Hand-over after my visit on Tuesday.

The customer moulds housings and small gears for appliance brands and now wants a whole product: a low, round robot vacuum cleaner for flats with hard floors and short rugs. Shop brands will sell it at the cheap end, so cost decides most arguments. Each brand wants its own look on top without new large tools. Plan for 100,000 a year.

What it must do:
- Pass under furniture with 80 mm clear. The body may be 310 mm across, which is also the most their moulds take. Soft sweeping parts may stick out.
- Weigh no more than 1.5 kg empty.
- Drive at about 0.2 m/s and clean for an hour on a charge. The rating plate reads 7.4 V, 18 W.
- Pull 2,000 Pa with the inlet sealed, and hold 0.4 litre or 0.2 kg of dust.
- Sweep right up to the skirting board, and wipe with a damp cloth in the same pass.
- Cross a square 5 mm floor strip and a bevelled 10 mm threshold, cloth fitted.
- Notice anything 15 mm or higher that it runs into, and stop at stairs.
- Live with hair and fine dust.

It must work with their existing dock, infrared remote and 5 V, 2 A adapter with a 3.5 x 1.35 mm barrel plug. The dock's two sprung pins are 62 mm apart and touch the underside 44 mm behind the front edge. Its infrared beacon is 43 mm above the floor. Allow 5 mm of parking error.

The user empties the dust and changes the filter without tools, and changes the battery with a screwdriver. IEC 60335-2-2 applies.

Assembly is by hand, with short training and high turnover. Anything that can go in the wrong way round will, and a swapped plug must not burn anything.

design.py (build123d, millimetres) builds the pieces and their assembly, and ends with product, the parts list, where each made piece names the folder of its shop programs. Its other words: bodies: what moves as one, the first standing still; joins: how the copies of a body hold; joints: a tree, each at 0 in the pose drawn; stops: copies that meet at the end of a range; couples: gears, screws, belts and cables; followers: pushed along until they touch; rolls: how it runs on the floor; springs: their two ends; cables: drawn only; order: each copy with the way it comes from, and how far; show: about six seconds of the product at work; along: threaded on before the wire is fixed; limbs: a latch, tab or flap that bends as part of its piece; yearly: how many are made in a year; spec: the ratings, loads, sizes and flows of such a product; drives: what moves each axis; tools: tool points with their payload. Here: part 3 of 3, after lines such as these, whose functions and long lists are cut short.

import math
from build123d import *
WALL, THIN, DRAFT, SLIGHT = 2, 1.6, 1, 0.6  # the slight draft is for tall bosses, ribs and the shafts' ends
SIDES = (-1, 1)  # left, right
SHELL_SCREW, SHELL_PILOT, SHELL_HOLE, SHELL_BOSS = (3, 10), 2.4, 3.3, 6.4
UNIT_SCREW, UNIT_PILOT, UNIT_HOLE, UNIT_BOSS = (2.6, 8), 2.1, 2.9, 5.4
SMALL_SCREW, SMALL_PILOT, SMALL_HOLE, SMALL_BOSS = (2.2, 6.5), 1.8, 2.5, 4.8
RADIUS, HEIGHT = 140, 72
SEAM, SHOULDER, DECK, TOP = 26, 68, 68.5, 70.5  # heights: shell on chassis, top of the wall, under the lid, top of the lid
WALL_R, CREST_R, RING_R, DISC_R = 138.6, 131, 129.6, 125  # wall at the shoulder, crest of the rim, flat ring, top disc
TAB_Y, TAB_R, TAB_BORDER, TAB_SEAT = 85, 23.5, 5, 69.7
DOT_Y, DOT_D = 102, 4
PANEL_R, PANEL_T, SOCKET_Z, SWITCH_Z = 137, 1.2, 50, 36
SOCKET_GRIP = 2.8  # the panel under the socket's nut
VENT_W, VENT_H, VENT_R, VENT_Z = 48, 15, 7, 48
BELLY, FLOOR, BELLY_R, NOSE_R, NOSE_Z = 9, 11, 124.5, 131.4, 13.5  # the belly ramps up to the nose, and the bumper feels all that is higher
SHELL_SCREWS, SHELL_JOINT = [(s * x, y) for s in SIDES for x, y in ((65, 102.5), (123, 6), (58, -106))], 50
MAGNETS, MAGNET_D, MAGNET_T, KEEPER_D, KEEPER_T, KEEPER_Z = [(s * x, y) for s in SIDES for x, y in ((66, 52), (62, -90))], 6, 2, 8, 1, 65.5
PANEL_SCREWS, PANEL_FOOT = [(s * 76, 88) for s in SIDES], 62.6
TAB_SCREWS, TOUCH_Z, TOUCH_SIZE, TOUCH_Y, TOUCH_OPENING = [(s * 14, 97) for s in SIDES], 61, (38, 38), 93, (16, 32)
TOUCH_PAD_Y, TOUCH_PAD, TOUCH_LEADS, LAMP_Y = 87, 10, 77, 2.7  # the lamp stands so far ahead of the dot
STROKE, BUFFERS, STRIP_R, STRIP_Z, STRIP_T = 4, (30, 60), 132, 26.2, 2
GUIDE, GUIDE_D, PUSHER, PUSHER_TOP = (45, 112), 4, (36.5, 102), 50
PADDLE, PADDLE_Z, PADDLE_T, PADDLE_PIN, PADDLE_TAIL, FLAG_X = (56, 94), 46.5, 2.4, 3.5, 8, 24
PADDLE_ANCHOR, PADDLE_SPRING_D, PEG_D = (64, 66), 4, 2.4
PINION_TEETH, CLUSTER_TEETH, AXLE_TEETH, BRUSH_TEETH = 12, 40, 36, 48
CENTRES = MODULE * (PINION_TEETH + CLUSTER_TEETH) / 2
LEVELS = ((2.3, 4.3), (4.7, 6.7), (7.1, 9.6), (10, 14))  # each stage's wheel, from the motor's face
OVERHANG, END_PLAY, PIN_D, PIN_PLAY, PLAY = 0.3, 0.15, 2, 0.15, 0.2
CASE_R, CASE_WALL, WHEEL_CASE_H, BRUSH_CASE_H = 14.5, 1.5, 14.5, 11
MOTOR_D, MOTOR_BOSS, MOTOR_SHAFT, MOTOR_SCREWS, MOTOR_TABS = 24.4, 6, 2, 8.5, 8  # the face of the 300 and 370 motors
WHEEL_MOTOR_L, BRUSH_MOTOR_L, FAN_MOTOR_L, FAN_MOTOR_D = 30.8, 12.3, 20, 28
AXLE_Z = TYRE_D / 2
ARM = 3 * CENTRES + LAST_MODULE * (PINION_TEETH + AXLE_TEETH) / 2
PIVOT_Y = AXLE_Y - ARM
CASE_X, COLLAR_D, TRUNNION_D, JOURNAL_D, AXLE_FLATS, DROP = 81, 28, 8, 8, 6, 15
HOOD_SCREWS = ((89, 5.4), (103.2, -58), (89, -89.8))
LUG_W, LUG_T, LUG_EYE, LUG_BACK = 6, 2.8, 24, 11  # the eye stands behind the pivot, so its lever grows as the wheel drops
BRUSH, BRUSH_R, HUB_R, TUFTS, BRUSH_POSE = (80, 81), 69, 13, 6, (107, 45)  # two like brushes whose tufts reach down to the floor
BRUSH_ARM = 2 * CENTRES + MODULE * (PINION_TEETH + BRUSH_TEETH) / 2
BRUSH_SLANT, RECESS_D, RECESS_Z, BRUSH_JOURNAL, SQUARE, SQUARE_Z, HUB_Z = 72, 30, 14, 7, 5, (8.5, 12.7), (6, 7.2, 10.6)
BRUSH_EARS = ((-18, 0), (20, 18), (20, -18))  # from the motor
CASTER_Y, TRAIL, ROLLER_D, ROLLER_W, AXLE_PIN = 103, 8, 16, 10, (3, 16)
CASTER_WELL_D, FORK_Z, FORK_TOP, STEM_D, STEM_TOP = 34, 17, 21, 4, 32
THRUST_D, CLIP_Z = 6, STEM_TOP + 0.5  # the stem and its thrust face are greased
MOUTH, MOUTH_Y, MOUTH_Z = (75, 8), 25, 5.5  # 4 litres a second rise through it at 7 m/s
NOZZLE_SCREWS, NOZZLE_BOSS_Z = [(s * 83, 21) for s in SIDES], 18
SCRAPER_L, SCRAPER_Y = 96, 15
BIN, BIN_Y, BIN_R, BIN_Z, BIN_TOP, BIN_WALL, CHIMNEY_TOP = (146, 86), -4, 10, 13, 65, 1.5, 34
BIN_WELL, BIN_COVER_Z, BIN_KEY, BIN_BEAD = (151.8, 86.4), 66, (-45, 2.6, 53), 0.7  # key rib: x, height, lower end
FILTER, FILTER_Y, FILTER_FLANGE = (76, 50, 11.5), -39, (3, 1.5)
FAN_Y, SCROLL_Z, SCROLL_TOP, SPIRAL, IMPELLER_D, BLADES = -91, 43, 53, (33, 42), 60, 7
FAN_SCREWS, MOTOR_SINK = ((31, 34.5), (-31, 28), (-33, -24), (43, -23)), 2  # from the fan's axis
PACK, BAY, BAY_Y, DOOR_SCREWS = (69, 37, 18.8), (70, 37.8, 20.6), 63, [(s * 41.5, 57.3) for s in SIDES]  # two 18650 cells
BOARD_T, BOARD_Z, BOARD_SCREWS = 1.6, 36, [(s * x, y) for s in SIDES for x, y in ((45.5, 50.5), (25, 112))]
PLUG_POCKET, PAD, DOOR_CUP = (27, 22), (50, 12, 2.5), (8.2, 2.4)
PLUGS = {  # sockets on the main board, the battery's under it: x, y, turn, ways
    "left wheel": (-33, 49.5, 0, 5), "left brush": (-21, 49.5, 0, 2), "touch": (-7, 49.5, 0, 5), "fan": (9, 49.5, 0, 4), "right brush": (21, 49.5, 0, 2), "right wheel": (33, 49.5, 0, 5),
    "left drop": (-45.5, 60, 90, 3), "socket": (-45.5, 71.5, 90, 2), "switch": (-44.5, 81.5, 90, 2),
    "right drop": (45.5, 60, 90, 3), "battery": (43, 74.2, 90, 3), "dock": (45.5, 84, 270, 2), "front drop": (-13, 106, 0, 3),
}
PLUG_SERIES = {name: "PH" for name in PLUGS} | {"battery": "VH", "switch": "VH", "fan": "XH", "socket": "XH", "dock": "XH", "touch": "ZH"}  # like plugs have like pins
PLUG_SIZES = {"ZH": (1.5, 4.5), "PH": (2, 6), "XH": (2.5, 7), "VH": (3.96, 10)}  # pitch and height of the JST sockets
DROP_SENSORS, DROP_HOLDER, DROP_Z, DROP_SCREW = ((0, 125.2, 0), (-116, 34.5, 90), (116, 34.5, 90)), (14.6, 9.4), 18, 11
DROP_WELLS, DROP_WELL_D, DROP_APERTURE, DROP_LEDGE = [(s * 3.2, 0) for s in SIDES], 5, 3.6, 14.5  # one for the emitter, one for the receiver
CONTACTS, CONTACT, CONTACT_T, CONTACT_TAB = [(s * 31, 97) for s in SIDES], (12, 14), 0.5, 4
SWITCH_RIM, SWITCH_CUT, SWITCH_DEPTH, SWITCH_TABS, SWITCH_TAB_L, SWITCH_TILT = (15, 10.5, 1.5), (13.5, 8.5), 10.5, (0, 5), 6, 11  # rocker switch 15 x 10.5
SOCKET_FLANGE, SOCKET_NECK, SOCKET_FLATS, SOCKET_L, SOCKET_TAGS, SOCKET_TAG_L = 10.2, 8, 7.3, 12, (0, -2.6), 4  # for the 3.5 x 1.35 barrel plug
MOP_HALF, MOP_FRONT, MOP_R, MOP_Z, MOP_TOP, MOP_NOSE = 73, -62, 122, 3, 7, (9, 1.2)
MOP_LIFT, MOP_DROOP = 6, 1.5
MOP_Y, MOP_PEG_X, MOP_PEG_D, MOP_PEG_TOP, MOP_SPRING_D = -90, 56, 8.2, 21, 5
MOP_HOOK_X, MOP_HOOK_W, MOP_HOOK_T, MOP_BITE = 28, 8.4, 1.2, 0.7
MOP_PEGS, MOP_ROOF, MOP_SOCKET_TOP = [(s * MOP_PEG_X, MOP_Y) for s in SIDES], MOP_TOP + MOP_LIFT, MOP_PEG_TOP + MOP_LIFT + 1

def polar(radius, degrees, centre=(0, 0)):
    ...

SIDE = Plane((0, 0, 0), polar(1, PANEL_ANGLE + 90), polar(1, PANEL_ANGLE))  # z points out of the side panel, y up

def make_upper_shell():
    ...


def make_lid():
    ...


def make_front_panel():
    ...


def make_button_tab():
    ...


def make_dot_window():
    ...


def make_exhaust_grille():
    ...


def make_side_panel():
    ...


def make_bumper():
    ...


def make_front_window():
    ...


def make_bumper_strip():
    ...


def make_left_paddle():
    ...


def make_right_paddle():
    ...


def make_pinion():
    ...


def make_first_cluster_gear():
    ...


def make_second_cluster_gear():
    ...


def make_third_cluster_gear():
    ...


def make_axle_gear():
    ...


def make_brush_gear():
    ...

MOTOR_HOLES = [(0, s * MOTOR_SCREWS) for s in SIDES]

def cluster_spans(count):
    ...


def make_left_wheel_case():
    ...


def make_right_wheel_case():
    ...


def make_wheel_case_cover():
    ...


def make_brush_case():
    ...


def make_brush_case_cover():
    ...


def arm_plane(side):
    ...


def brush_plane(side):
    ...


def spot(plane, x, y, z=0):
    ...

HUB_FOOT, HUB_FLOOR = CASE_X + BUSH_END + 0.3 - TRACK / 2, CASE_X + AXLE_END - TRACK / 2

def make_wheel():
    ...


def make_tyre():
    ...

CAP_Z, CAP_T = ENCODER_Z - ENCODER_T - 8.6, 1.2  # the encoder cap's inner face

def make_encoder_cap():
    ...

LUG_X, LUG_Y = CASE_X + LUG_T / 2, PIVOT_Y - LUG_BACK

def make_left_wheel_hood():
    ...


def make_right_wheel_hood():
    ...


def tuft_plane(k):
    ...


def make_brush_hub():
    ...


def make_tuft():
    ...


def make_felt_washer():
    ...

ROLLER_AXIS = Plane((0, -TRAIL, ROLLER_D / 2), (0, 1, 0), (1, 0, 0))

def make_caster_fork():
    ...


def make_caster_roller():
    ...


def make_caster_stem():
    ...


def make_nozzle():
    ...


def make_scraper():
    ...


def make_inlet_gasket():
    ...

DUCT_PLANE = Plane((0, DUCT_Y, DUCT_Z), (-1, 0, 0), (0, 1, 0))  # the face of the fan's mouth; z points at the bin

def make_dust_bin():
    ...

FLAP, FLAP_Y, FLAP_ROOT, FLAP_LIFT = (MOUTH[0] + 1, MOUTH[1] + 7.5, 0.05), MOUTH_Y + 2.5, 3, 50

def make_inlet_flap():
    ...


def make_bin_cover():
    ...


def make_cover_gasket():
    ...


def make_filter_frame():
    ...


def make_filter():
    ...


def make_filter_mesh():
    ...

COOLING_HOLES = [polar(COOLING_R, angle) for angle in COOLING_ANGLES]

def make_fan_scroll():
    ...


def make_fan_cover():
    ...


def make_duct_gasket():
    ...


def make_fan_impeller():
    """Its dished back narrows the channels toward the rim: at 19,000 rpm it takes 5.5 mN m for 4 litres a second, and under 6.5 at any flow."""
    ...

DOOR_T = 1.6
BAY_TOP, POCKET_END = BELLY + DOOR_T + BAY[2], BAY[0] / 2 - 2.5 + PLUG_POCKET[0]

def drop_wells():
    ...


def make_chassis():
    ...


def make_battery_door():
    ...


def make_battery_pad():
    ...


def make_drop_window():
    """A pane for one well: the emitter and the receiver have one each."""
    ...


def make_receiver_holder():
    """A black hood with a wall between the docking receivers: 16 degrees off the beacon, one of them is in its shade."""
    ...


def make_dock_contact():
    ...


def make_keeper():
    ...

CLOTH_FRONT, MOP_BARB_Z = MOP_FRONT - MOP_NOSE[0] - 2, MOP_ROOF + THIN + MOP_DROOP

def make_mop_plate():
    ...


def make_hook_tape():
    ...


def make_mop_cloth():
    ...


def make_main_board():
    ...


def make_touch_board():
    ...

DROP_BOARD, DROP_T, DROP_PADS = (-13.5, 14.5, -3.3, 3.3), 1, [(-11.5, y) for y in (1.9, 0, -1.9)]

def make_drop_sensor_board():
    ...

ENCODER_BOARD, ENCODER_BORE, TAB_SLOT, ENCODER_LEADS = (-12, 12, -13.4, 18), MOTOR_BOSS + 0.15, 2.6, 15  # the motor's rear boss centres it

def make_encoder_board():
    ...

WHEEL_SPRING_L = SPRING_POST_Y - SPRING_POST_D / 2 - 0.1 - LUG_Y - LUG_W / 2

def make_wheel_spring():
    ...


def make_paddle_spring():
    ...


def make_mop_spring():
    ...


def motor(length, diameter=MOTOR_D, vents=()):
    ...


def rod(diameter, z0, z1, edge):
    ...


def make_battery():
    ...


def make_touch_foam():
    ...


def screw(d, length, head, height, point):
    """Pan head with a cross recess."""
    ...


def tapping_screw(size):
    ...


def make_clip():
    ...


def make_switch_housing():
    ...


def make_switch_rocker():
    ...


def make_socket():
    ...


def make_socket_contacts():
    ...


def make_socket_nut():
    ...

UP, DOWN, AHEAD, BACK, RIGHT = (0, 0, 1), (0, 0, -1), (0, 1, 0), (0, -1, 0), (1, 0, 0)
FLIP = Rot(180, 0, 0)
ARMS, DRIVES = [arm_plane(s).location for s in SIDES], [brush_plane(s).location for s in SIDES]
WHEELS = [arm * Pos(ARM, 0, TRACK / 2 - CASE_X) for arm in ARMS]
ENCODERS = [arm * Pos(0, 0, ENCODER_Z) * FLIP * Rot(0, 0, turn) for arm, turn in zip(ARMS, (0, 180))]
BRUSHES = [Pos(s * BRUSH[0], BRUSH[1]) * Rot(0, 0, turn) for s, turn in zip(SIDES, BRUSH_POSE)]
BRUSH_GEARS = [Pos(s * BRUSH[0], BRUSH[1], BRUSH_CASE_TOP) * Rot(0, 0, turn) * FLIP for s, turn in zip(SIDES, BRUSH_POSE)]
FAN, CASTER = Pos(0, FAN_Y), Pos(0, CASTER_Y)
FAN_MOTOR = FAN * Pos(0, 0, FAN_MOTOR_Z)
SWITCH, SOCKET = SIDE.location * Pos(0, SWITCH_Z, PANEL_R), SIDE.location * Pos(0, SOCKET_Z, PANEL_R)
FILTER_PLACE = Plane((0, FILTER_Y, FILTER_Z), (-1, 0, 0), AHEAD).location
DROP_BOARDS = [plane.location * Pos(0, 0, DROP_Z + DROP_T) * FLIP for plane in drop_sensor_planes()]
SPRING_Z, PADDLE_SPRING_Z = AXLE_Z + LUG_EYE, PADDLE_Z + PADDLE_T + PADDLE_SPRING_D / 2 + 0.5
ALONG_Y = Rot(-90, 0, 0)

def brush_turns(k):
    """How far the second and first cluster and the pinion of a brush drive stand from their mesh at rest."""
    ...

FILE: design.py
def train(stage):
    """Pinions (0), first (1) and second (2) clusters of the two wheel arms and the two brush drives."""
    at = Pos(CENTRES * stage, 0, LEVELS[stage - 1][0] if stage else LEVELS[0][0] - OVERHANG)
    return [arm * at for arm in ARMS] + [drive * at * Rot(0, 0, brush_turns(k)[2 - stage]) for k, drive in enumerate(DRIVES)]


if __name__ == "__main__":
    shell_screw, unit_screw, small_screw = (tapping_screw(size) for size in (SHELL_SCREW, UNIT_SCREW, SMALL_SCREW))

    def copies(shape, places):
        return [place * shape for place in places]

    assembly = Compound(children=[
        Location() * make_chassis(),  # Chassis-1
        Location() * make_upper_shell(),  # Upper shell-1
        Location() * make_lid(),  # Lid-1
        Location() * make_front_panel(),  # Front panel-1
        Location() * make_button_tab(),  # Button tab-1
        Pos(0, DOT_Y, TAB_SEAT) * make_dot_window(),  # Dot window-1
        Location() * make_exhaust_grille(),  # Exhaust grille-1
        SIDE.location * make_side_panel(),  # Side panel-1
        SWITCH * make_switch_housing(),  # Switch housing-1
        SWITCH * Pos(0, 0, SWITCH_RIM[2] / 2) * Rot(0, -SWITCH_TILT, 0) * make_switch_rocker(),  # Switch rocker-1
        SOCKET * make_socket(),  # Charging socket-1
        SOCKET * make_socket_contacts(),  # Socket contacts-1
        SOCKET * make_socket_nut(),  # Socket nut-1
        *copies(rod(MAGNET_D, 0, MAGNET_T, 0.15), [Pos(*at, DECK - MAGNET_T) for at in MAGNETS]),  # Magnet
        *copies(make_keeper(), [Pos(*at, KEEPER_Z) for at in MAGNETS]),  # Keeper
        Location() * make_bumper(),  # Bumper-1
        Location() * make_bumper_strip(),  # Bumper strip-1
        Location() * make_front_window(),  # Front window-1
        Pos(-PADDLE[0], PADDLE[1], PADDLE_Z) * make_left_paddle(),  # Left paddle-1
        Pos(PADDLE[0], PADDLE[1], PADDLE_Z) * make_right_paddle(),  # Right paddle-1
        *copies(make_paddle_spring(), [Pos(s * PADDLE_ANCHOR[0], PADDLE_ANCHOR[1] + PEG_D / 2, PADDLE_SPRING_Z) * ALONG_Y for s in SIDES]),  # Paddle spring
        ARMS[0] * make_left_wheel_case(),  # Left wheel case-1
        ARMS[1] * make_right_wheel_case(),  # Right wheel case-1
        *copies(make_wheel_case_cover(), ARMS),  # Wheel case cover
        *copies(motor(WHEEL_MOTOR_L), ARMS),  # Wheel motor
        *copies(rod(MOTOR_SHAFT, CAP_Z - CAP_T, 8, 0.2), ARMS),  # Wheel motor shaft
        *copies(make_encoder_board(), ENCODERS),  # Encoder board
        *copies(make_encoder_cap(), [arm * Pos(0, 0, CAP_Z) for arm in ARMS]),  # Encoder cap
        *copies(make_pinion(), train(0)),  # Pinion
        *copies(make_first_cluster_gear(), train(1)),  # First cluster gear
        *copies(make_second_cluster_gear(), train(2)),  # Second cluster gear
        *copies(make_third_cluster_gear(), [arm * Pos(3 * CENTRES, 0, LEVELS[2][0]) for arm in ARMS]),  # Third cluster gear
        *copies(make_axle_gear(), [arm * Pos(ARM, 0) for arm in ARMS]),  # Axle gear
        *copies(rod(PIN_D, 0, 16, 0.2), [arm * Pos(*at) for arm in ARMS for at, _, _ in cluster_spans(3)]),  # Wheel gear pin
        *copies(make_wheel(), WHEELS),  # Wheel
        *copies(make_tyre(), WHEELS),  # Tyre
        *copies(shell_screw, [wheel * Pos(0, 0, HUB_FLOOR + THIN) for wheel in WHEELS]),  # Wheel screw
        Location() * make_left_wheel_hood(),  # Left wheel hood-1
        Location() * make_right_wheel_hood(),  # Right wheel hood-1
        *copies(shell_screw, [Pos(s * x, y, AXLE_Z + WALL) for s in SIDES for x, y in HOOD_SCREWS]),  # Hood screw
        *copies(make_wheel_spring(), [Pos(s * LUG_X, LUG_Y + LUG_W / 2, SPRING_Z) * ALONG_Y for s in SIDES]),  # Wheel spring
        *copies(make_brush_case(), DRIVES),  # Brush case

        *copies(make_brush_case_cover(), DRIVES),  # Brush case cover
        *copies(motor(BRUSH_MOTOR_L), DRIVES),  # Brush motor
        *copies(rod(MOTOR_SHAFT, -3, 8, 0.2), DRIVES),  # Brush motor shaft
        *copies(make_brush_gear(), BRUSH_GEARS),  # Brush gear
        *copies(rod(PIN_D, 0, 12, 0.2), [drive * Pos(*at) for drive in DRIVES for at, _, _ in cluster_spans(2)]),  # Brush gear pin
        *copies(unit_screw, [drive * Pos(*at, BRUSH_CASE_H - THIN) * FLIP for drive in DRIVES for at in BRUSH_EARS]),  # Brush drive screw
        *copies(make_felt_washer(), [brush * Pos(0, 0, RECESS_Z - 1.5) for brush in BRUSHES]),  # Felt washer
        *copies(make_brush_hub(), BRUSHES),  # Brush hub
        *copies(make_tuft(), [brush * Rot(0, 0, k * 360 / TUFTS) for brush in BRUSHES for k in range(TUFTS)]),  # Bristle tuft
        *copies(small_screw, [brush * Pos(0, 0, SQUARE_Z[0] - 1.2) * FLIP for brush in BRUSHES]),  # Brush screw
        *copies(screw(2, 4, 4, 1.6, 0.24), [face * Pos(*at, THIN) for face in (*ARMS, *DRIVES, FAN_MOTOR) for at in MOTOR_HOLES]),  # Motor screw
        CASTER * make_caster_fork(),  # Caster fork-1
        CASTER * make_caster_stem(),  # Caster stem-1
        CASTER * Pos(0, 0, CLIP_Z) * make_clip(),  # Caster clip-1
        CASTER * ROLLER_AXIS.location * make_caster_roller(),  # Caster roller-1
        CASTER * ROLLER_AXIS.location * Pos(0, 0, -AXLE_PIN[1] / 2) * rod(AXLE_PIN[0], 0, AXLE_PIN[1], 0.3),  # Caster axle-1
        Location() * make_nozzle(),  # Nozzle-1
        Pos(0, SCRAPER_Y) * make_scraper(),  # Scraper-1
        *copies(unit_screw, [Pos(*at, NOZZLE_BOSS_Z + THIN) for at in NOZZLE_SCREWS]),  # Nozzle screw
        Pos(0, 0, FLOOR) * make_inlet_gasket(),  # Inlet gasket-1
        Location() * make_dust_bin(),  # Dust bin-1
        Pos(0, FLAP_Y, CHIMNEY_TOP) * make_inlet_flap(),  # Inlet flap-1
        Location() * make_bin_cover(),  # Bin cover-1
        Pos(0, 0, BIN_COVER_Z - 1.5) * make_cover_gasket(),  # Cover gasket-1
        FILTER_PLACE * make_filter_frame(),  # Filter frame-1
        FILTER_PLACE * Pos(0, 0, FILTER[2] - 1.5) * make_filter_mesh(),  # Filter mesh-1
        FILTER_PLACE * Pos(0, 0, 0.2) * make_filter(),  # Pleated filter-1
        FAN * make_fan_scroll(),  # Fan scroll-1
        FAN * make_fan_cover(),  # Fan cover-1
        FAN * make_fan_impeller(),  # Fan impeller-1
        FAN_MOTOR * motor(FAN_MOTOR_L, FAN_MOTOR_D, COOLING_HOLES),  # Fan motor-1
        FAN_MOTOR * rod(MOTOR_SHAFT, -3, 8.5, 0.2),  # Fan motor shaft-1
        DUCT_PLANE.location * make_duct_gasket(),  # Duct gasket-1
        *copies(shell_screw, [FAN * Pos(*at, SCROLL_TOP + THIN) for at in FAN_SCREWS]),  # Fan screw
        Pos(0, 0, BOARD_Z) * make_main_board(),  # Main board-1
        Location() * make_receiver_holder(),  # Receiver holder-1
        *copies(unit_screw, [Pos(*at, BOARD_Z + BOARD_T) for at in BOARD_SCREWS]),  # Board screw
        Pos(0, 0, TOUCH_Z - BOARD_T) * make_touch_board(),  # Touch board-1
        Pos(0, TOUCH_PAD_Y, TOUCH_Z) * make_touch_foam(),  # Touch foam-1
        *copies(small_screw, [Pos(*at, TOUCH_Z - BOARD_T) * FLIP for at in TAB_SCREWS]),  # Tab screw
        *copies(small_screw, [Pos(*at, PANEL_FOOT - THIN) * FLIP for at in PANEL_SCREWS]),  # Panel screw
        *copies(make_drop_window(), [Pos(*at, DROP_LEDGE) for at in drop_wells()]),  # Drop window
        *copies(make_drop_sensor_board(), DROP_BOARDS),  # Drop sensor board
        *copies(small_screw, [board * Pos(DROP_SCREW, 0) * FLIP for board in DROP_BOARDS]),  # Sensor screw
        *copies(make_dock_contact(), [Pos(*at) for at in CONTACTS]),  # Dock contact
        Pos(0, BAY_Y, BELLY + DOOR_T + PACK[2] / 2) * make_battery(),  # Battery-1
        Pos(0, BAY_Y, BAY_TOP - PAD[2]) * make_battery_pad(),  # Battery pad-1
        Location() * make_battery_door(),  # Battery door-1
        *copies(unit_screw, [Pos(*at, BELLY + DOOR_CUP[1]) * FLIP for at in DOOR_SCREWS]),  # Door screw
        *copies(shell_screw, [Pos(*at, SHELL_JOINT - WALL) * FLIP for at in SHELL_SCREWS]),  # Shell screw
        Location() * make_mop_plate(),  # Mop plate-1
        *copies(make_mop_spring(), [Pos(*at, MOP_Z + THIN) for at in MOP_PEGS]),  # Mop spring
        *copies(make_hook_tape(), [Pos(0, CLOTH_FRONT - y, MOP_Z - 1) for y in (8, 27)]),  # Hook tape
        Pos(0, 0, MOP_Z - 3) * make_mop_cloth(),  # Mop cloth-1
    ])


def some(name, first, count=1):
    return [f"{name}-{k}" for k in range(first, first + count)]


def made(name, material, finish, **more):
    return {name: {"folder": name.lower().replace(" ", "_"), "material": material, "finish": finish, **more}}


def bought(name, what, **more):
    return {name: {"bought": what, **more}}


def motor_unit(name, what, grams):
    threads = [{"male": False, "d": 2, "pitch": 0.4, "from": [*at, 0], "to": [*at, -3]} for at in MOTOR_HOLES]
    return bought(name, what, material="steel", finish="zinc steel", grams=grams, threads=threads) | bought(name + " shaft", what, material="steel", finish="steel")


def hinge(name, on, at, axis, **more):
    return {"name": name, "type": "hinge", "on": on, "moves": name, "at": list(at), "axis": list(axis), **more}


def put(names, way=None, travel=20, **more):
    step = {"put": [names] if isinstance(names, str) else names, **more}
    return step | {"from": list(way), "travel": travel} if way else step


def against(way):
    return tuple(-v for v in way)


WHITE, BLACK, SMOKED, IVORY = "#f6f6f6 plastic", "#1c1818 plastic", "#140c0c plastic", "#ece8dc plastic"
SWITCH_NAME, SOCKET_NAME = "miniature rocker switch KCD11, snap-in, 1-pole, 12 V 6 A", "DC barrel socket, panel 3.5 x 1.35, M8, 12 V 2 A"
pieces = {}
for entry in (
    *[made(name, "ABS", WHITE) for name in ("Upper shell", "Lid", "Front panel", "Button tab", "Bumper")],
    *[made(name, "ABS", BLACK) for name in ("Chassis", "Side panel", "Exhaust grille", "Battery door", "Left wheel hood", "Right wheel hood", "Wheel", "Fan cover", "Bumper strip", "Receiver holder")],
    made("Fan scroll", "PP-GF30", BLACK),
    made("Fan impeller", "PA6-GF30", IVORY),
    *[made(name, "ABS", "#9a9ea2 plastic") for name in ("Nozzle", "Filter frame", "Mop plate", "Bin cover")],
    made("Dust bin", "ABS", "clear"),
    *[made(name, "PC", SMOKED) for name in ("Front window", "Drop window")],
    made("Dot window", "PC", "#240808 plastic"),  # deep red: it passes the lamp's light and infrared
    *[made(name, "acetal (POM)", WHITE) for name in ("First cluster gear", "Second cluster gear", "Third cluster gear")],
    *[made(name, "PA6", IVORY) for name in ("Pinion", "Axle gear", "Brush gear", "Caster roller")],
    *[made(name, "acetal (POM)", BLACK) for name in ("Left paddle", "Right paddle", "Encoder cap", "Caster fork", "Left wheel case", "Right wheel case", "Wheel case cover", "Brush case", "Brush case cover")],
    made("Tyre", "TPE", "#303030 rubber"),
    made("Brush hub", "PP", BLACK),
    made("Scraper", "silicone", "grey rubber"),
    made("Inlet flap", "PET", "clear", flexible=True),
    *[made(name, "foam", "black foam") for name in ("Inlet gasket", "Cover gasket", "Duct gasket", "Battery pad")],
    made("Felt washer", "felt", "grey felt"),
    made("Mop cloth", "fabric", "#a9bfd0 fabric"),
    made("Caster stem", "cold-heading steel C10C", "zinc steel"),
    made("Keeper", "galvanised steel DX51D", "zinc steel"),
    made("Dock contact", "steel DC01", "nickel", set=True),
    *[made(name, "stainless steel 304", "stainless steel") for name in ("Wheel spring", "Paddle spring", "Mop spring")],
    *[made(name, "FR4", "green") for name in ("Main board", "Touch board", "Encoder board")],
    made("Drop sensor board", "FR4", "black"),
    motor_unit("Wheel motor", "small brushed DC motor 370 with knurled shaft at both ends, 2 x M2 at 17, 7.4 V, 8200 rpm, 0.25 A, 2 mN m, stall 1.6 A", 47),
    motor_unit("Brush motor", "small brushed DC motor 300 with knurled shaft, 2 x M2 at 17, 7.4 V, 6200 rpm, 0.09 A, 0.6 mN m, stall 0.4 A", 21.6),
    motor_unit("Fan motor", "brushless DC blower motor 28 x 20, vented through both ends, with built-in driver, ball bearings and knurled shaft, 2 x M2 at 17, 7.4 V, 16 W, 19000 rpm, 6 mN m", 42),
    bought("Battery", "lithium-ion battery pack, 2 x 18650, 7.4 V 2600 mAh, with protection board, thermistor and an 80 mm lead", material="lithium cells in a PVC sleeve", finish="#2456c8 plastic", grams=98),
    bought("Switch housing", SWITCH_NAME, material="pa66", finish="black plastic", grams=1.4),
    bought("Switch rocker", SWITCH_NAME, material="pa66", finish="black plastic", grams=0.5),
    bought("Charging socket", SOCKET_NAME, material="pa6, glass-filled", finish="black plastic", grams=0.8, threads=[{"male": True, "d": SOCKET_NECK, "pitch": 0.75, "from": [0, 0, -SOCKET_L], "to": [0, 0, 0]}]),
    bought("Socket contacts", SOCKET_NAME, material="brass, nickel-plated", finish="nickel", grams=0.05),
    bought("Socket nut", SOCKET_NAME, material="brass, nickel-plated", finish="nickel", grams=0.6, threads=[{"male": False, "d": SOCKET_NECK, "pitch": 0.75, "from": [0, 0, -SOCKET_GRIP - 2], "to": [0, 0, -SOCKET_GRIP]}]),
    bought("Bristle tuft", "nylon bristle tuft with anchor wire, 0.2 mm filament, 64 long", material="nylon bristles", finish="#262222 plastic", grams=0.35, flexible=True),
    bought("Pleated filter", "pleated HEPA air filter element 73 x 47 x 10", material="filter paper", finish="white paper", grams=5),
    bought("Filter mesh", "nylon filter mesh, 60 mesh, 73 x 47", material="nylon fabric", finish="grey fabric", grams=0.3),
    bought("Touch foam", "self-adhesive conductive foam block 10 x 10 x 10", material="foam", finish="grey foam", grams=0.2),
    bought("Hook tape", "hook-and-loop tape 12 x 110, self-adhesive hook side and sew-on loop side", material="nylon fabric", finish="white fabric", grams=0.6),
    bought("Magnet", "MAGNET 6x2"),
    bought("Caster clip", "DIN6799 3.2", flexible=True),
    bought("Caster axle", "hardened steel shaft 3 x 16, knurled at one end", material="hardened steel", finish="steel", grams=0.88),
    bought("Wheel gear pin", "hardened steel gear shaft 2 x 16, knurled at one end", material="hardened steel", finish="steel", grams=0.39),
    bought("Brush gear pin", "hardened steel gear shaft 2 x 12, knurled at one end", material="hardened steel", finish="steel", grams=0.29),
    bought("Motor screw", "ISO7045 M2x4"),  # with a locking patch
    *[bought(f"{name} screw", "TAPPING 3x10") for name in ("Shell", "Hood", "Wheel", "Fan")],
    *[bought(f"{name} screw", "TAPPING 2.6x8") for name in ("Brush drive", "Nozzle", "Board", "Door")],
    *[bought(f"{name} screw", "TAPPING 2.2x6.5") for name in ("Tab", "Panel", "Sensor", "Brush")],
):
    pieces |= entry

bodies = {
    "base": ["Chassis-1"],
    "bumper": ["Bumper-1", "Bumper strip-1", "Front window-1"],
    "caster": ["Caster fork-1", "Caster stem-1", "Caster clip-1", "Caster axle-1"],
    "caster roller": ["Caster roller-1"],
    "fan": ["Fan impeller-1", "Fan motor shaft-1"],
    "switch": ["Switch rocker-1"],
    "mop": ["Mop plate-1", "Mop cloth-1", *some("Hook tape", 1, 2)],
    "lid": ["Lid-1", *some("Magnet", 1, 4)],
    "bin": ["Dust bin-1", "Inlet flap-1", "Bin cover-1", "Cover gasket-1", "Filter frame-1", "Filter mesh-1", "Pleated filter-1"],
}
joints = [
    {"name": "bumper", "type": "slide", "on": "base", "moves": "bumper", "at": [0, GUIDE[1], STRIP_Z], "axis": list(BACK), "range": [0, STROKE]},  # struck at one side it also yaws by 2.5 degrees on its pegs
    hinge("caster", "base", (0, CASTER_Y, FORK_TOP), UP),
    hinge("caster roller", "caster", (0, CASTER_Y - TRAIL, ROLLER_D / 2), RIGHT),
    hinge("fan", "base", (0, FAN_Y, SCROLL_Z), DOWN),
    hinge("switch", "base", spot(SIDE, 0, SWITCH_Z, PANEL_R + SWITCH_RIM[2] / 2), UP, range=[0, 2 * SWITCH_TILT], holds_by=["Switch rocker-1", "Switch housing-1"]),
    {"name": "mop", "type": "slide", "on": "base", "moves": "mop", "at": [0, MOP_Y, MOP_ROOF], "axis": list(UP), "range": [-MOP_DROOP, MOP_LIFT], "lifted": True},  # the play of its pegs also lets it tilt
    {"name": "lid", "type": "slide", "on": "base", "moves": "lid", "at": [0, 0, DECK], "axis": list(UP), "range": [0, 80], "loose": True},  # four magnets hold it, and a finger tips it off
    {"name": "bin", "type": "slide", "on": "base", "moves": "bin", "at": [0, BIN_Y, BIN_Z], "axis": list(UP), "range": [0, 62], "loose": True, "after": {"lid": 80}},
]
joins = [
    ["Bumper strip-1", "Bumper-1", "weld"], ["Front window-1", "Bumper-1", "glue"], ["Exhaust grille-1", "Upper shell-1", "glue"],
    ["Dot window-1", "Button tab-1", "glue"], ["Touch foam-1", "Touch board-1", "glue"], ["Switch housing-1", "Side panel-1", "snap"],
    *[[magnet, "Lid-1", "glue"] for magnet in some("Magnet", 1, 4)], *[[keeper, "Upper shell-1", "glue"] for keeper in some("Keeper", 1, 4)],
    *[[contact, "Chassis-1", "stake"] for contact in some("Dock contact", 1, 2)],  # their tabs are bent over
    ["Caster stem-1", "Caster fork-1", "press"], ["Caster axle-1", "Caster fork-1", "press"], ["Caster clip-1", "Caster stem-1", "snap"],
    ["Fan impeller-1", "Fan motor shaft-1", "press"], ["Duct gasket-1", "Fan cover-1", "glue"], ["Inlet gasket-1", "Chassis-1", "glue"], ["Battery pad-1", "Chassis-1", "glue"],
    ["Inlet flap-1", "Dust bin-1", "glue"], ["Cover gasket-1", "Bin cover-1", "glue"], ["Bin cover-1", "Dust bin-1", "snap"],
    ["Filter mesh-1", "Filter frame-1", "glue"], ["Pleated filter-1", "Filter frame-1", "glue"],  # one cartridge, changed as a whole
    ["Filter frame-1", "Dust bin-1", "snap"], ["Receiver holder-1", "Main board-1", "glue"],
    *[[window, "Chassis-1", "glue"] for window in some("Drop window", 1, 6)],
    *[[tape, "Mop plate-1", "glue"] for tape in some("Hook tape", 1, 2)],
    *[["Mop cloth-1", tape, "sew"] for tape in some("Hook tape", 1, 2)],  # only the loop side is sewn on, and the cloth peels off with it
]
stops = [{"joint": "bumper", "at": 0, "between": ["Bumper strip-1", "Chassis-1"]}, {"joint": "bumper", "at": STROKE, "between": ["Bumper-1", "Upper shell-1"]}]
stops += [{"joint": "mop", "at": -MOP_DROOP, "between": ["left mop hook", "Chassis-1"]}, {"joint": "mop", "at": MOP_LIFT, "between": ["Mop plate-1", "Chassis-1"]}]
springs = [{"copy": f"Mop spring-{n}", "from": ["mop", [*at, MOP_Z + THIN]], "to": ["base", [*at, MOP_SOCKET_TOP]]} for n, at in enumerate(MOP_PEGS, 1)]
limbs = [{"name": "flap", "of": "Inlet flap-1", "box": [[-FLAP[0] / 2 - 1, -FLAP[1] / 2 - 1, -1], [FLAP[0] / 2 + 1, FLAP_ROOT, 1]], "at": [0, FLAP_Y + FLAP_ROOT, CHIMNEY_TOP + FLAP[2]], "axis": [-1, 0, 0], "range": [0, FLAP_LIFT]}]  # the film curls in the air stream
for s, hand in zip(SIDES, ("left", "right")):
    x, root = s * (MOP_HOOK_X - MOP_HOOK_T / 2), MOP_Z + THIN + 0.5
    limbs.append({"name": f"{hand} mop hook", "of": "Mop plate-1", "box": [[x - 2, MOP_Y - MOP_HOOK_W / 2 - 1, root], [x + 2, MOP_Y + MOP_HOOK_W / 2 + 1, MOP_BARB_Z + 4]], "at": [x, MOP_Y, root], "axis": [0, -s, 0], "range": [0, 4]})
couples, followers, groups = [], [], []
drives = [{"joint": "fan", "by": ["Fan motor-1", "Fan motor shaft-1"], "rated": 0.006, "peak": 0.0075, "speed": 114000}]  # 60 m/s at the tips: about 2,100 Pa sealed

for n, (side, hand) in enumerate(zip(SIDES, ("left", "right")), 1):
    case, cover, hood, paddle = f"{hand.title()} wheel case-1", f"Wheel case cover-{n}", f"{hand.title()} wheel hood-1", f"{hand.title()} paddle-1"
    arm, wheel, brush, out = f"{hand} suspension", f"{hand} wheel", f"{hand} brush", (side, 0, 0)
    wheel_pins, brush_pins, tufts = some("Wheel gear pin", 3 * n - 2, 3), some("Brush gear pin", 2 * n - 1, 2), some("Bristle tuft", TUFTS * (n - 1) + 1, TUFTS)
    wheel_gears = [f"Pinion-{n}", f"First cluster gear-{n}", f"Second cluster gear-{n}", f"Third cluster gear-{n}", f"Axle gear-{n}"]
    brush_gears = [f"Pinion-{n + 2}", f"First cluster gear-{n + 2}", f"Second cluster gear-{n + 2}", f"Brush gear-{n}"]

    bodies[arm] = [case, cover, f"Wheel motor-{n}", f"Encoder board-{n}", *wheel_pins, *some("Motor screw", 2 * n - 1, 2)]
    bodies[f"{hand} paddle"] = [paddle]
    joints += [hinge(arm, "base", (side * CASE_X, PIVOT_Y, AXLE_Z), against(RIGHT), range=[0, DROP], lifted=True), hinge(f"{hand} paddle", "base", (side * PADDLE[0], PADDLE[1], PADDLE_Z), (0, 0, side), range=[0, 12])]
    stops += [{"joint": arm, "at": 0, "between": [cover, hood]}, {"joint": arm, "at": DROP, "between": [case, hood]}]
    followers += [{"joint": f"{hand} paddle", "between": [paddle, "Bumper strip-1"], "toward": -1}]
    springs += [
        {"copy": f"Wheel spring-{n}", "from": [arm, [side * LUG_X, LUG_Y + LUG_W / 2, SPRING_Z]], "to": ["base", [side * LUG_X, LUG_Y + LUG_W / 2 + WHEEL_SPRING_L, SPRING_Z]]},
        {"copy": f"Paddle spring-{n}", "from": ["base", [side * PADDLE_ANCHOR[0], PADDLE_ANCHOR[1] + PEG_D / 2, PADDLE_SPRING_Z]], "to": [f"{hand} paddle", [side * PADDLE_ANCHOR[0], PADDLE[1] - PEG_D / 2, PADDLE_SPRING_Z]]},
    ]
    for name, on, plane, axis, gears, length, teeth in ((wheel, arm, arm_plane(side), against(RIGHT), wheel_gears, ARM, AXLE_TEETH), (brush, "base", brush_plane(side), (0, 0, side), brush_gears, BRUSH_ARM, BRUSH_TEETH)):
        shafts = [f"{name} rotor", *[f"{name} stage {k}" for k in range(1, len(gears) - 1)], name]
        for k, (shaft, copy) in enumerate(zip(shafts, gears)):
            bodies[shaft] = [copy]
            joints.append(hinge(shaft, on, spot(plane, length if shaft == name else CENTRES * k, 0, LEVELS[1][0]), axis))
        for k in reversed(range(len(gears) - 1)):
            couples.append({"follows": shafts[k], "drive": shafts[k + 1], "ratio": -(teeth if shafts[k + 1] == name else CLUSTER_TEETH) / PINION_TEETH, "between": gears[k : k + 2]})
    bodies[wheel] += [f"Wheel-{n}", f"Tyre-{n}", f"Wheel screw-{n}"]
    bodies[f"{wheel} rotor"] += [f"Wheel motor shaft-{n}", f"Encoder cap-{n}"]
    bodies[brush] += [f"Brush hub-{n}", f"Brush screw-{n}", *tufts]
    bodies[f"{brush} rotor"] += [f"Brush motor shaft-{n}"]
    drives += [  # 111:1 and 44:1, each mesh at 90 %; the wheel's peak is at the driver's limit of 0.5 A
        {"joint": wheel, "by": [f"Wheel motor-{n}", f"Wheel motor shaft-{n}"], "rated": 0.14, "peak": 0.27, "speed": 378},
        {"joint": brush, "by": [f"Brush motor-{n}", f"Brush motor shaft-{n}"], "rated": 0.019, "peak": 0.1, "speed": 720},
    ]
    joins += [
        [cover, case, "weld"], *[[pin_name, case, "press"] for pin_name in wheel_pins], [wheel_gears[0], f"Wheel motor shaft-{n}", "press"], [f"Encoder cap-{n}", f"Wheel motor shaft-{n}", "press"],
        [f"Encoder board-{n}", f"Wheel motor-{n}", "solder"], [f"Tyre-{n}", f"Wheel-{n}", "overmould"],
        [f"Brush case cover-{n}", f"Brush case-{n}", "weld"], *[[pin_name, f"Brush case-{n}", "press"] for pin_name in brush_pins], [brush_gears[0], f"Brush motor shaft-{n}", "press"],
        *[[tuft, f"Brush hub-{n}", "press"] for tuft in tufts],  # each is folded round an anchor wire that bites into the hub
        [f"Felt washer-{n}", "Chassis-1", "glue"],
    ]
    groups += [
        {"group": wheel, "steps": [put(f"Wheel-{n}"), put(f"Tyre-{n}", out)]},
        {"group": arm, "steps": [
            put(case), put([f"Wheel motor-{n}", f"Wheel motor shaft-{n}"], against(out)), put(some("Motor screw", 2 * n - 1, 2), out), put(wheel_pins, out),
            *[put(copy, out, 30) for copy in wheel_gears], put(cover, out, 30), put(f"Encoder board-{n}", against(out)), put(f"Encoder cap-{n}", against(out)), put(f"@{wheel}", out), put(f"Wheel screw-{n}", out),
        ]},
        {"group": f"{brush} drive", "steps": [
            put(f"Brush case-{n}"), put([f"Brush motor-{n}", f"Brush motor shaft-{n}"], UP), put(some("Motor screw", 2 * n + 3, 2), DOWN), put(brush_pins, DOWN),
            *[put(copy, DOWN, 30) for copy in brush_gears], put(f"Brush case cover-{n}", DOWN, 30),
        ]},
        {"group": brush, "steps": [put(f"Brush hub-{n}"), *[put(tuft, tuple(Plane(BRUSHES[n - 1] * tuft_plane(k).location).z_dir), 10) for k, tuft in enumerate(tufts)]]},
    ]

order = [
    *groups,
    {"group": "caster", "steps": [put("Caster fork-1"), put("Caster stem-1", DOWN, 35), put("Caster roller-1", DOWN), put("Caster axle-1", RIGHT)]},
    {"group": "nozzle", "steps": [put("Nozzle-1"), put("Scraper-1", UP)]},
    {"group": "fan", "steps": [put("Fan scroll-1"), put(["Fan motor-1", "Fan motor shaft-1"], DOWN), put(some("Motor screw", 9, 2), UP), put("Fan impeller-1", UP), put("Fan cover-1", UP), put("Duct gasket-1", AHEAD)]},
    {"group": "bumper", "steps": [put("Bumper-1"), put("Front window-1", BACK), put("Bumper strip-1", DOWN, 30)]},
    {"group": "side panel", "steps": [put("Side panel-1"), put(["Switch housing-1", "Switch rocker-1"], SIDE.z_dir), put(["Charging socket-1", "Socket contacts-1"], SIDE.z_dir), put("Socket nut-1", -SIDE.z_dir)]},
    {"group": "tab", "steps": [put("Button tab-1"), put("Dot window-1", DOWN)]},
    {"group": "touch board", "steps": [put("Touch board-1"), put("Touch foam-1", UP)]},
    {"group": "top", "steps": [
        put("Upper shell-1"), put("Exhaust grille-1", AHEAD, 15), put(some("Keeper", 1, 4), UP), put("Front panel-1", UP), put(some("Panel screw", 1, 2), DOWN, 60),
        put("@tab", UP), put("@touch board", DOWN, 60), put(some("Tab screw", 1, 2), DOWN, 60),
    ]},
    {"group": "filter", "steps": [put("Filter frame-1"), put("Filter mesh-1", BACK), put("Pleated filter-1", BACK)]},
    {"group": "bin cover", "steps": [put("Bin cover-1"), put("Cover gasket-1", DOWN)]},
    {"group": "bin", "steps": [put("Dust bin-1"), put("Inlet flap-1", UP, 40), put("@filter", UP, 60), put("@bin cover", UP)]},
    {"group": "lid", "steps": [put("Lid-1"), put(some("Magnet", 1, 4), DOWN)]},
    {"group": "mop", "steps": [put("Mop plate-1"), put(some("Mop spring", 1, 2), UP, 25), put(some("Hook tape", 1, 2), DOWN), put("Mop cloth-1", DOWN)]},
    put("Chassis-1"), put(some("Drop window", 1, 6), UP, 50), put(some("Drop sensor board", 1, 3), UP, 50), put(some("Sensor screw", 1, 3), UP, 50), put(some("Dock contact", 1, 2), DOWN),
    put("@caster", DOWN, 30), put("Caster clip-1", against(RIGHT), 8), put("@nozzle", DOWN), put(some("Nozzle screw", 1, 2), UP, 50), put("Inlet gasket-1", UP, 50),
    put("@left suspension", UP, 60), put("@right suspension", UP, 60), put(["Left wheel hood-1", "Right wheel hood-1"], UP, 40), put(some("Hood screw", 1, 6), UP, 50), put(some("Wheel spring", 1, 2), UP),
    put("@left brush drive", UP, 65), put("@right brush drive", UP, 65), put(some("Brush drive screw", 1, 6), UP, 60),
    put("@fan", UP, 50), put(some("Fan screw", 1, 4), UP, 25), put("Main board-1", UP, 35), put(some("Board screw", 1, 4), UP, 40), put("Receiver holder-1", UP, 35),
    put("@bumper", UP, 45), put(["Left paddle-1", "Right paddle-1"], UP, 35), put(some("Paddle spring", 1, 2), UP, 30), put("@side panel", UP, 50),
    put("@top", UP, 65), put(some("Shell screw", 1, 6), DOWN, 65),
    put("Battery pad-1", DOWN, 35), put("Battery-1", DOWN, 35), put("Battery door-1", DOWN), put(some("Door screw", 1, 2), DOWN),
    put(some("Felt washer", 1, 2), DOWN), put("@left brush", DOWN), put("@right brush", DOWN), put(some("Brush screw", 1, 2), DOWN), put("@mop", DOWN, 35), put("@bin", UP, 62), put("@lid", UP),
]


def places(location, points):
    return [tuple((location * Pos(*at)).position) for at in points]


def lead(name, d, colours, way, ends, end=DOWN, last="base"):
    """The cores from the poles of one socket on the main board, side by side along a way, each to its own end."""
    x, y, turn, count = PLUGS[name]
    pitch, height = PLUG_SIZES[PLUG_SERIES[name]]
    top, start = (BOARD_Z - height, DOWN) if name == "battery" else (BOARD_Z + BOARD_T + height, UP)
    cores = []
    for k, (colour, tip) in enumerate(zip(colours.split(), ends)):
        lane = k - (count - 1) / 2
        middle = [Vector(at) for at in ((x, y, top), *way, tip)]
        through = [["base", [*polar(lane * pitch, turn, (x, y)), top], list(start)]]
        across = Vector(*polar(1, turn))
        for a, b, c in zip(middle, middle[1:], middle[2:]):
            along = ((c - b).normalized() + (b - a).normalized()).normalized()
            across = (across - along * across.dot(along)).normalized()
            through.append(["base", list(b + across * lane * d), list(along)])
        cores.append({"d": d, "finish": f"{colour} plastic", "through": [*through, [last, list(tip), list(Vector(end).normalized())]]})
    return cores


# Supply rails
#   VBAT 7.4 V (8.4 V full), 3.8 A peak: battery pack, fuse F1, rocker switch; feeds the drivers and the regulator; the controller reads its current, and slows the fan to stay within 18 W
#   VUSB 5 V, 2 A: barrel socket or dock contacts, to the step-up charger, which gives 8.4 V at 1 A; it also feeds the regulator, so the lamp shows the charge with the switch off
#   3V3 3.3 V, 0.15 A: regulator with 2 uA of its own; controller, gyro with accelerometer, receivers, touch board; under 2 mA in standby
#   SENSE 3.3 V, 30 mA: switched by the controller, off in standby; encoders, bumper gates, the drop sensors' load resistors
#   FLASH 3.3 V, 60 mA: pulsed by the controller, which reads each drop sensor lit and unlit and so takes daylight off
# Loads, each on its keyed socket of the main board
#   wheel motors: H-bridges limited to 0.5 A each; their encoders: controller inputs; one five-core lead a side
#   brush motors, 0.4 A each: low-side MOSFETs with freewheel diodes; two cores each
#   fan, 2.1 A and 2.7 A at its limit, on a 3 A plug: its own driver, with speed input and pulse output; four cores
#   three drop sensors: analogue inputs; three cores each
#   touch key, indicator and remote receiver: one five-core lead, 180 long and laid in two loops, so that it is plugged in with the shell lifted off
#   bumper gates and docking receivers are on the main board
#   stop: the rocker switch cuts VBAT to all drives
cables = []
for k, (s, hand) in enumerate(zip(SIDES, ("left", "right"))):
    over_hood = [(s * 38, 50, 52), (s * 72, 47, 53), (s * 92.5, 26, 54), (s * 92.5, -20, 54), (s * 92.5, -78, 54), (s * 83, -90, 54), (s * 70, -84, 52), (s * 62, -73, 48)]
    cables += lead(f"{hand} wheel", 0.9, "red black orange yellow grey", over_hood, places(ENCODERS[k], [(x, ENCODER_LEADS, 0) for x in (-4.4, 4.4, -2.2, 0, 2.2)]), (-s, 0, 0), f"{hand} suspension")
    cables += lead(f"{hand} brush", 1.1, "red black", [(s * 30, 53, 57), (s * 60, 53, 57), (s * 84, 48, 55)], places(DRIVES[k], [(s * t * MOTOR_TABS, 0, -BRUSH_MOTOR_L - 2.5) for t in SIDES]))  # poled against each other
    cables += lead(f"{hand} drop", 0.8, "red white black", [(s * 53, 60, 50.5), (s * 80, 63, 49), (s * 104, 54, 46), (s * 114, 30, 36)], places(DROP_BOARDS[k + 1], DROP_PADS))
cables += [
    *lead("front drop", 0.8, "red white black", [(-14, 112, 50), (-15, 120, 48), (-14.5, 124, 39)], places(DROP_BOARDS[0], DROP_PADS)),
    *lead("touch", 0.8, "red white green yellow black", [(-10, 56, 50), (-27, 60, 50), (-36, 67, 50), (-27, 74, 50), (0, 64, 52), (28, 61, 53), (39, 71, 53), (28, 82, 53), (11, 70, 52.5), (2, 72, 53)],
          [(x, TOUCH_LEADS, TOUCH_Z - BOARD_T) for x in (-4, -2, 0, 2, 4)], UP),
    *lead("fan", 1.3, "red black blue yellow", [(18, 47, 56), (40, 47, 58), (68, 46.5, 59), (92, 22, 59), (92, -20, 59), (92, -78, 59), (82, -95, 49), (58, -94, 37), (36, -100, 30), (22, -98, 19)],
          places(FAN_MOTOR, [(MOTOR_TABS, 0, -FAN_MOTOR_L - 2), *[(x, y, -FAN_MOTOR_L) for x, y in ((12, 0), (11.5, -2), (10.5, -8))]]), (-1, 0, 1)),
    *lead("switch", 1.5, "red red", [(-56, 79, 59.5), (-84, 62, 59.5), (-110, 32, 58.5), (-117.5, 6, 58), (-119, -7, 48)], places(SWITCH, [(x, 1.4, -SWITCH_DEPTH - 4.5) for x in SWITCH_TABS]), (0, -0.5, -1)),
    *lead("socket", 1.3, "red black", [(-55, 73, 56), (-82, 67, 56), (-110, 38, 53), (-117.6, 18, 53), (-117.9, 6, 52.5), (-119.5, -10, 51)], places(SOCKET, [(-0.8, y, -SOCKET_L - 3) for y in SOCKET_TAGS]), BACK),
    *lead("battery", 1.4, "red white black", [(43, 74.2, 19.5), (45, 77, 13), (50, 80, 17), (50, 80, 27), (53.7, 75, 31.5), (56.5, 69, 27), (56.5, 68, 18), (52, 67.5, 13), (43, 67.5, 13.5)],
          [(PACK[0] / 2, BAY_Y + 5 + y, 16) for y in (-2, 0, 2)], against(RIGHT)),
    *lead("dock", 1.2, "red black", [(49, 85, 49), (54, 86, 44), (53, 88.5, 35), (40, 90, 28)], [(x, y - 5, FLOOR + CONTACT_T) for x, y in CONTACTS[::-1]]),
]
cables[-1]["through"].insert(-1, ["base", [-18, 89, 29], list(against(RIGHT))])  # across to the left contact

WORK = {"left brush": 1, "right brush": 1, "fan": 4}
product = {
    "name": "Slim round sweeping robot",
    "yearly": 100000,
    "pieces": pieces,
    "bodies": bodies,
    "joins": joins,
    "joints": joints,
    "stops": stops,
    "couples": couples,
    "followers": followers,
    "springs": springs,
    "drives": drives,
    "limbs": limbs,
    "rolls": {"along": list(AHEAD), "wheels": [["left wheel", "Tyre-1"], ["right wheel", "Tyre-2"], ["caster roller", "Caster roller-1"]]},  # it steers by the difference of its two wheels
    "tools": [{"on": "Nozzle-1", "at": [0, MOUTH_Y, MOUTH_Z], "payload_kg": 0.2}],  # the dust that it takes in rides in the bin
    "cables": cables,
    "order": order,
    "show": [
        {"move": {"switch": 2 * SWITCH_TILT, "flap": FLAP_LIFT}, "seconds": 0.3},
        {"move": {"roll": 300, **{name: 1080 * rate for name, rate in WORK.items()}}, "seconds": 2, "steady": True},
        {"move": {"bumper": STROKE}, "seconds": 0.4},
        {"move": {"roll": 120, "bumper": 0, "caster": 180, **{name: 1800 * rate for name, rate in WORK.items()}}, "seconds": 1.4},
        {"move": {"switch": 0, "flap": 0, "lid": 80}, "seconds": 0.8},
        {"move": {"bin": 62}, "seconds": 0.8},
        {"move": {"bin": 0}, "seconds": 0.6},
        {"move": {"lid": 0}, "seconds": 0.6},
    ],
    "spec": {
        "size": [None, None, HEIGHT],
        "grams": 1350,
        "volts": 7.4,
        "watts": 18,
        "run_hours": 1.05,
        "flows": [{"of": "air", "bar": 0.02, "in": [0, MOUTH_Y, MOUTH_Z + 1], "out": [0, -WALL_R + 1, VENT_Z], "open": {"flap": FLAP_LIFT}, "bore": 2.5}],
    },
}
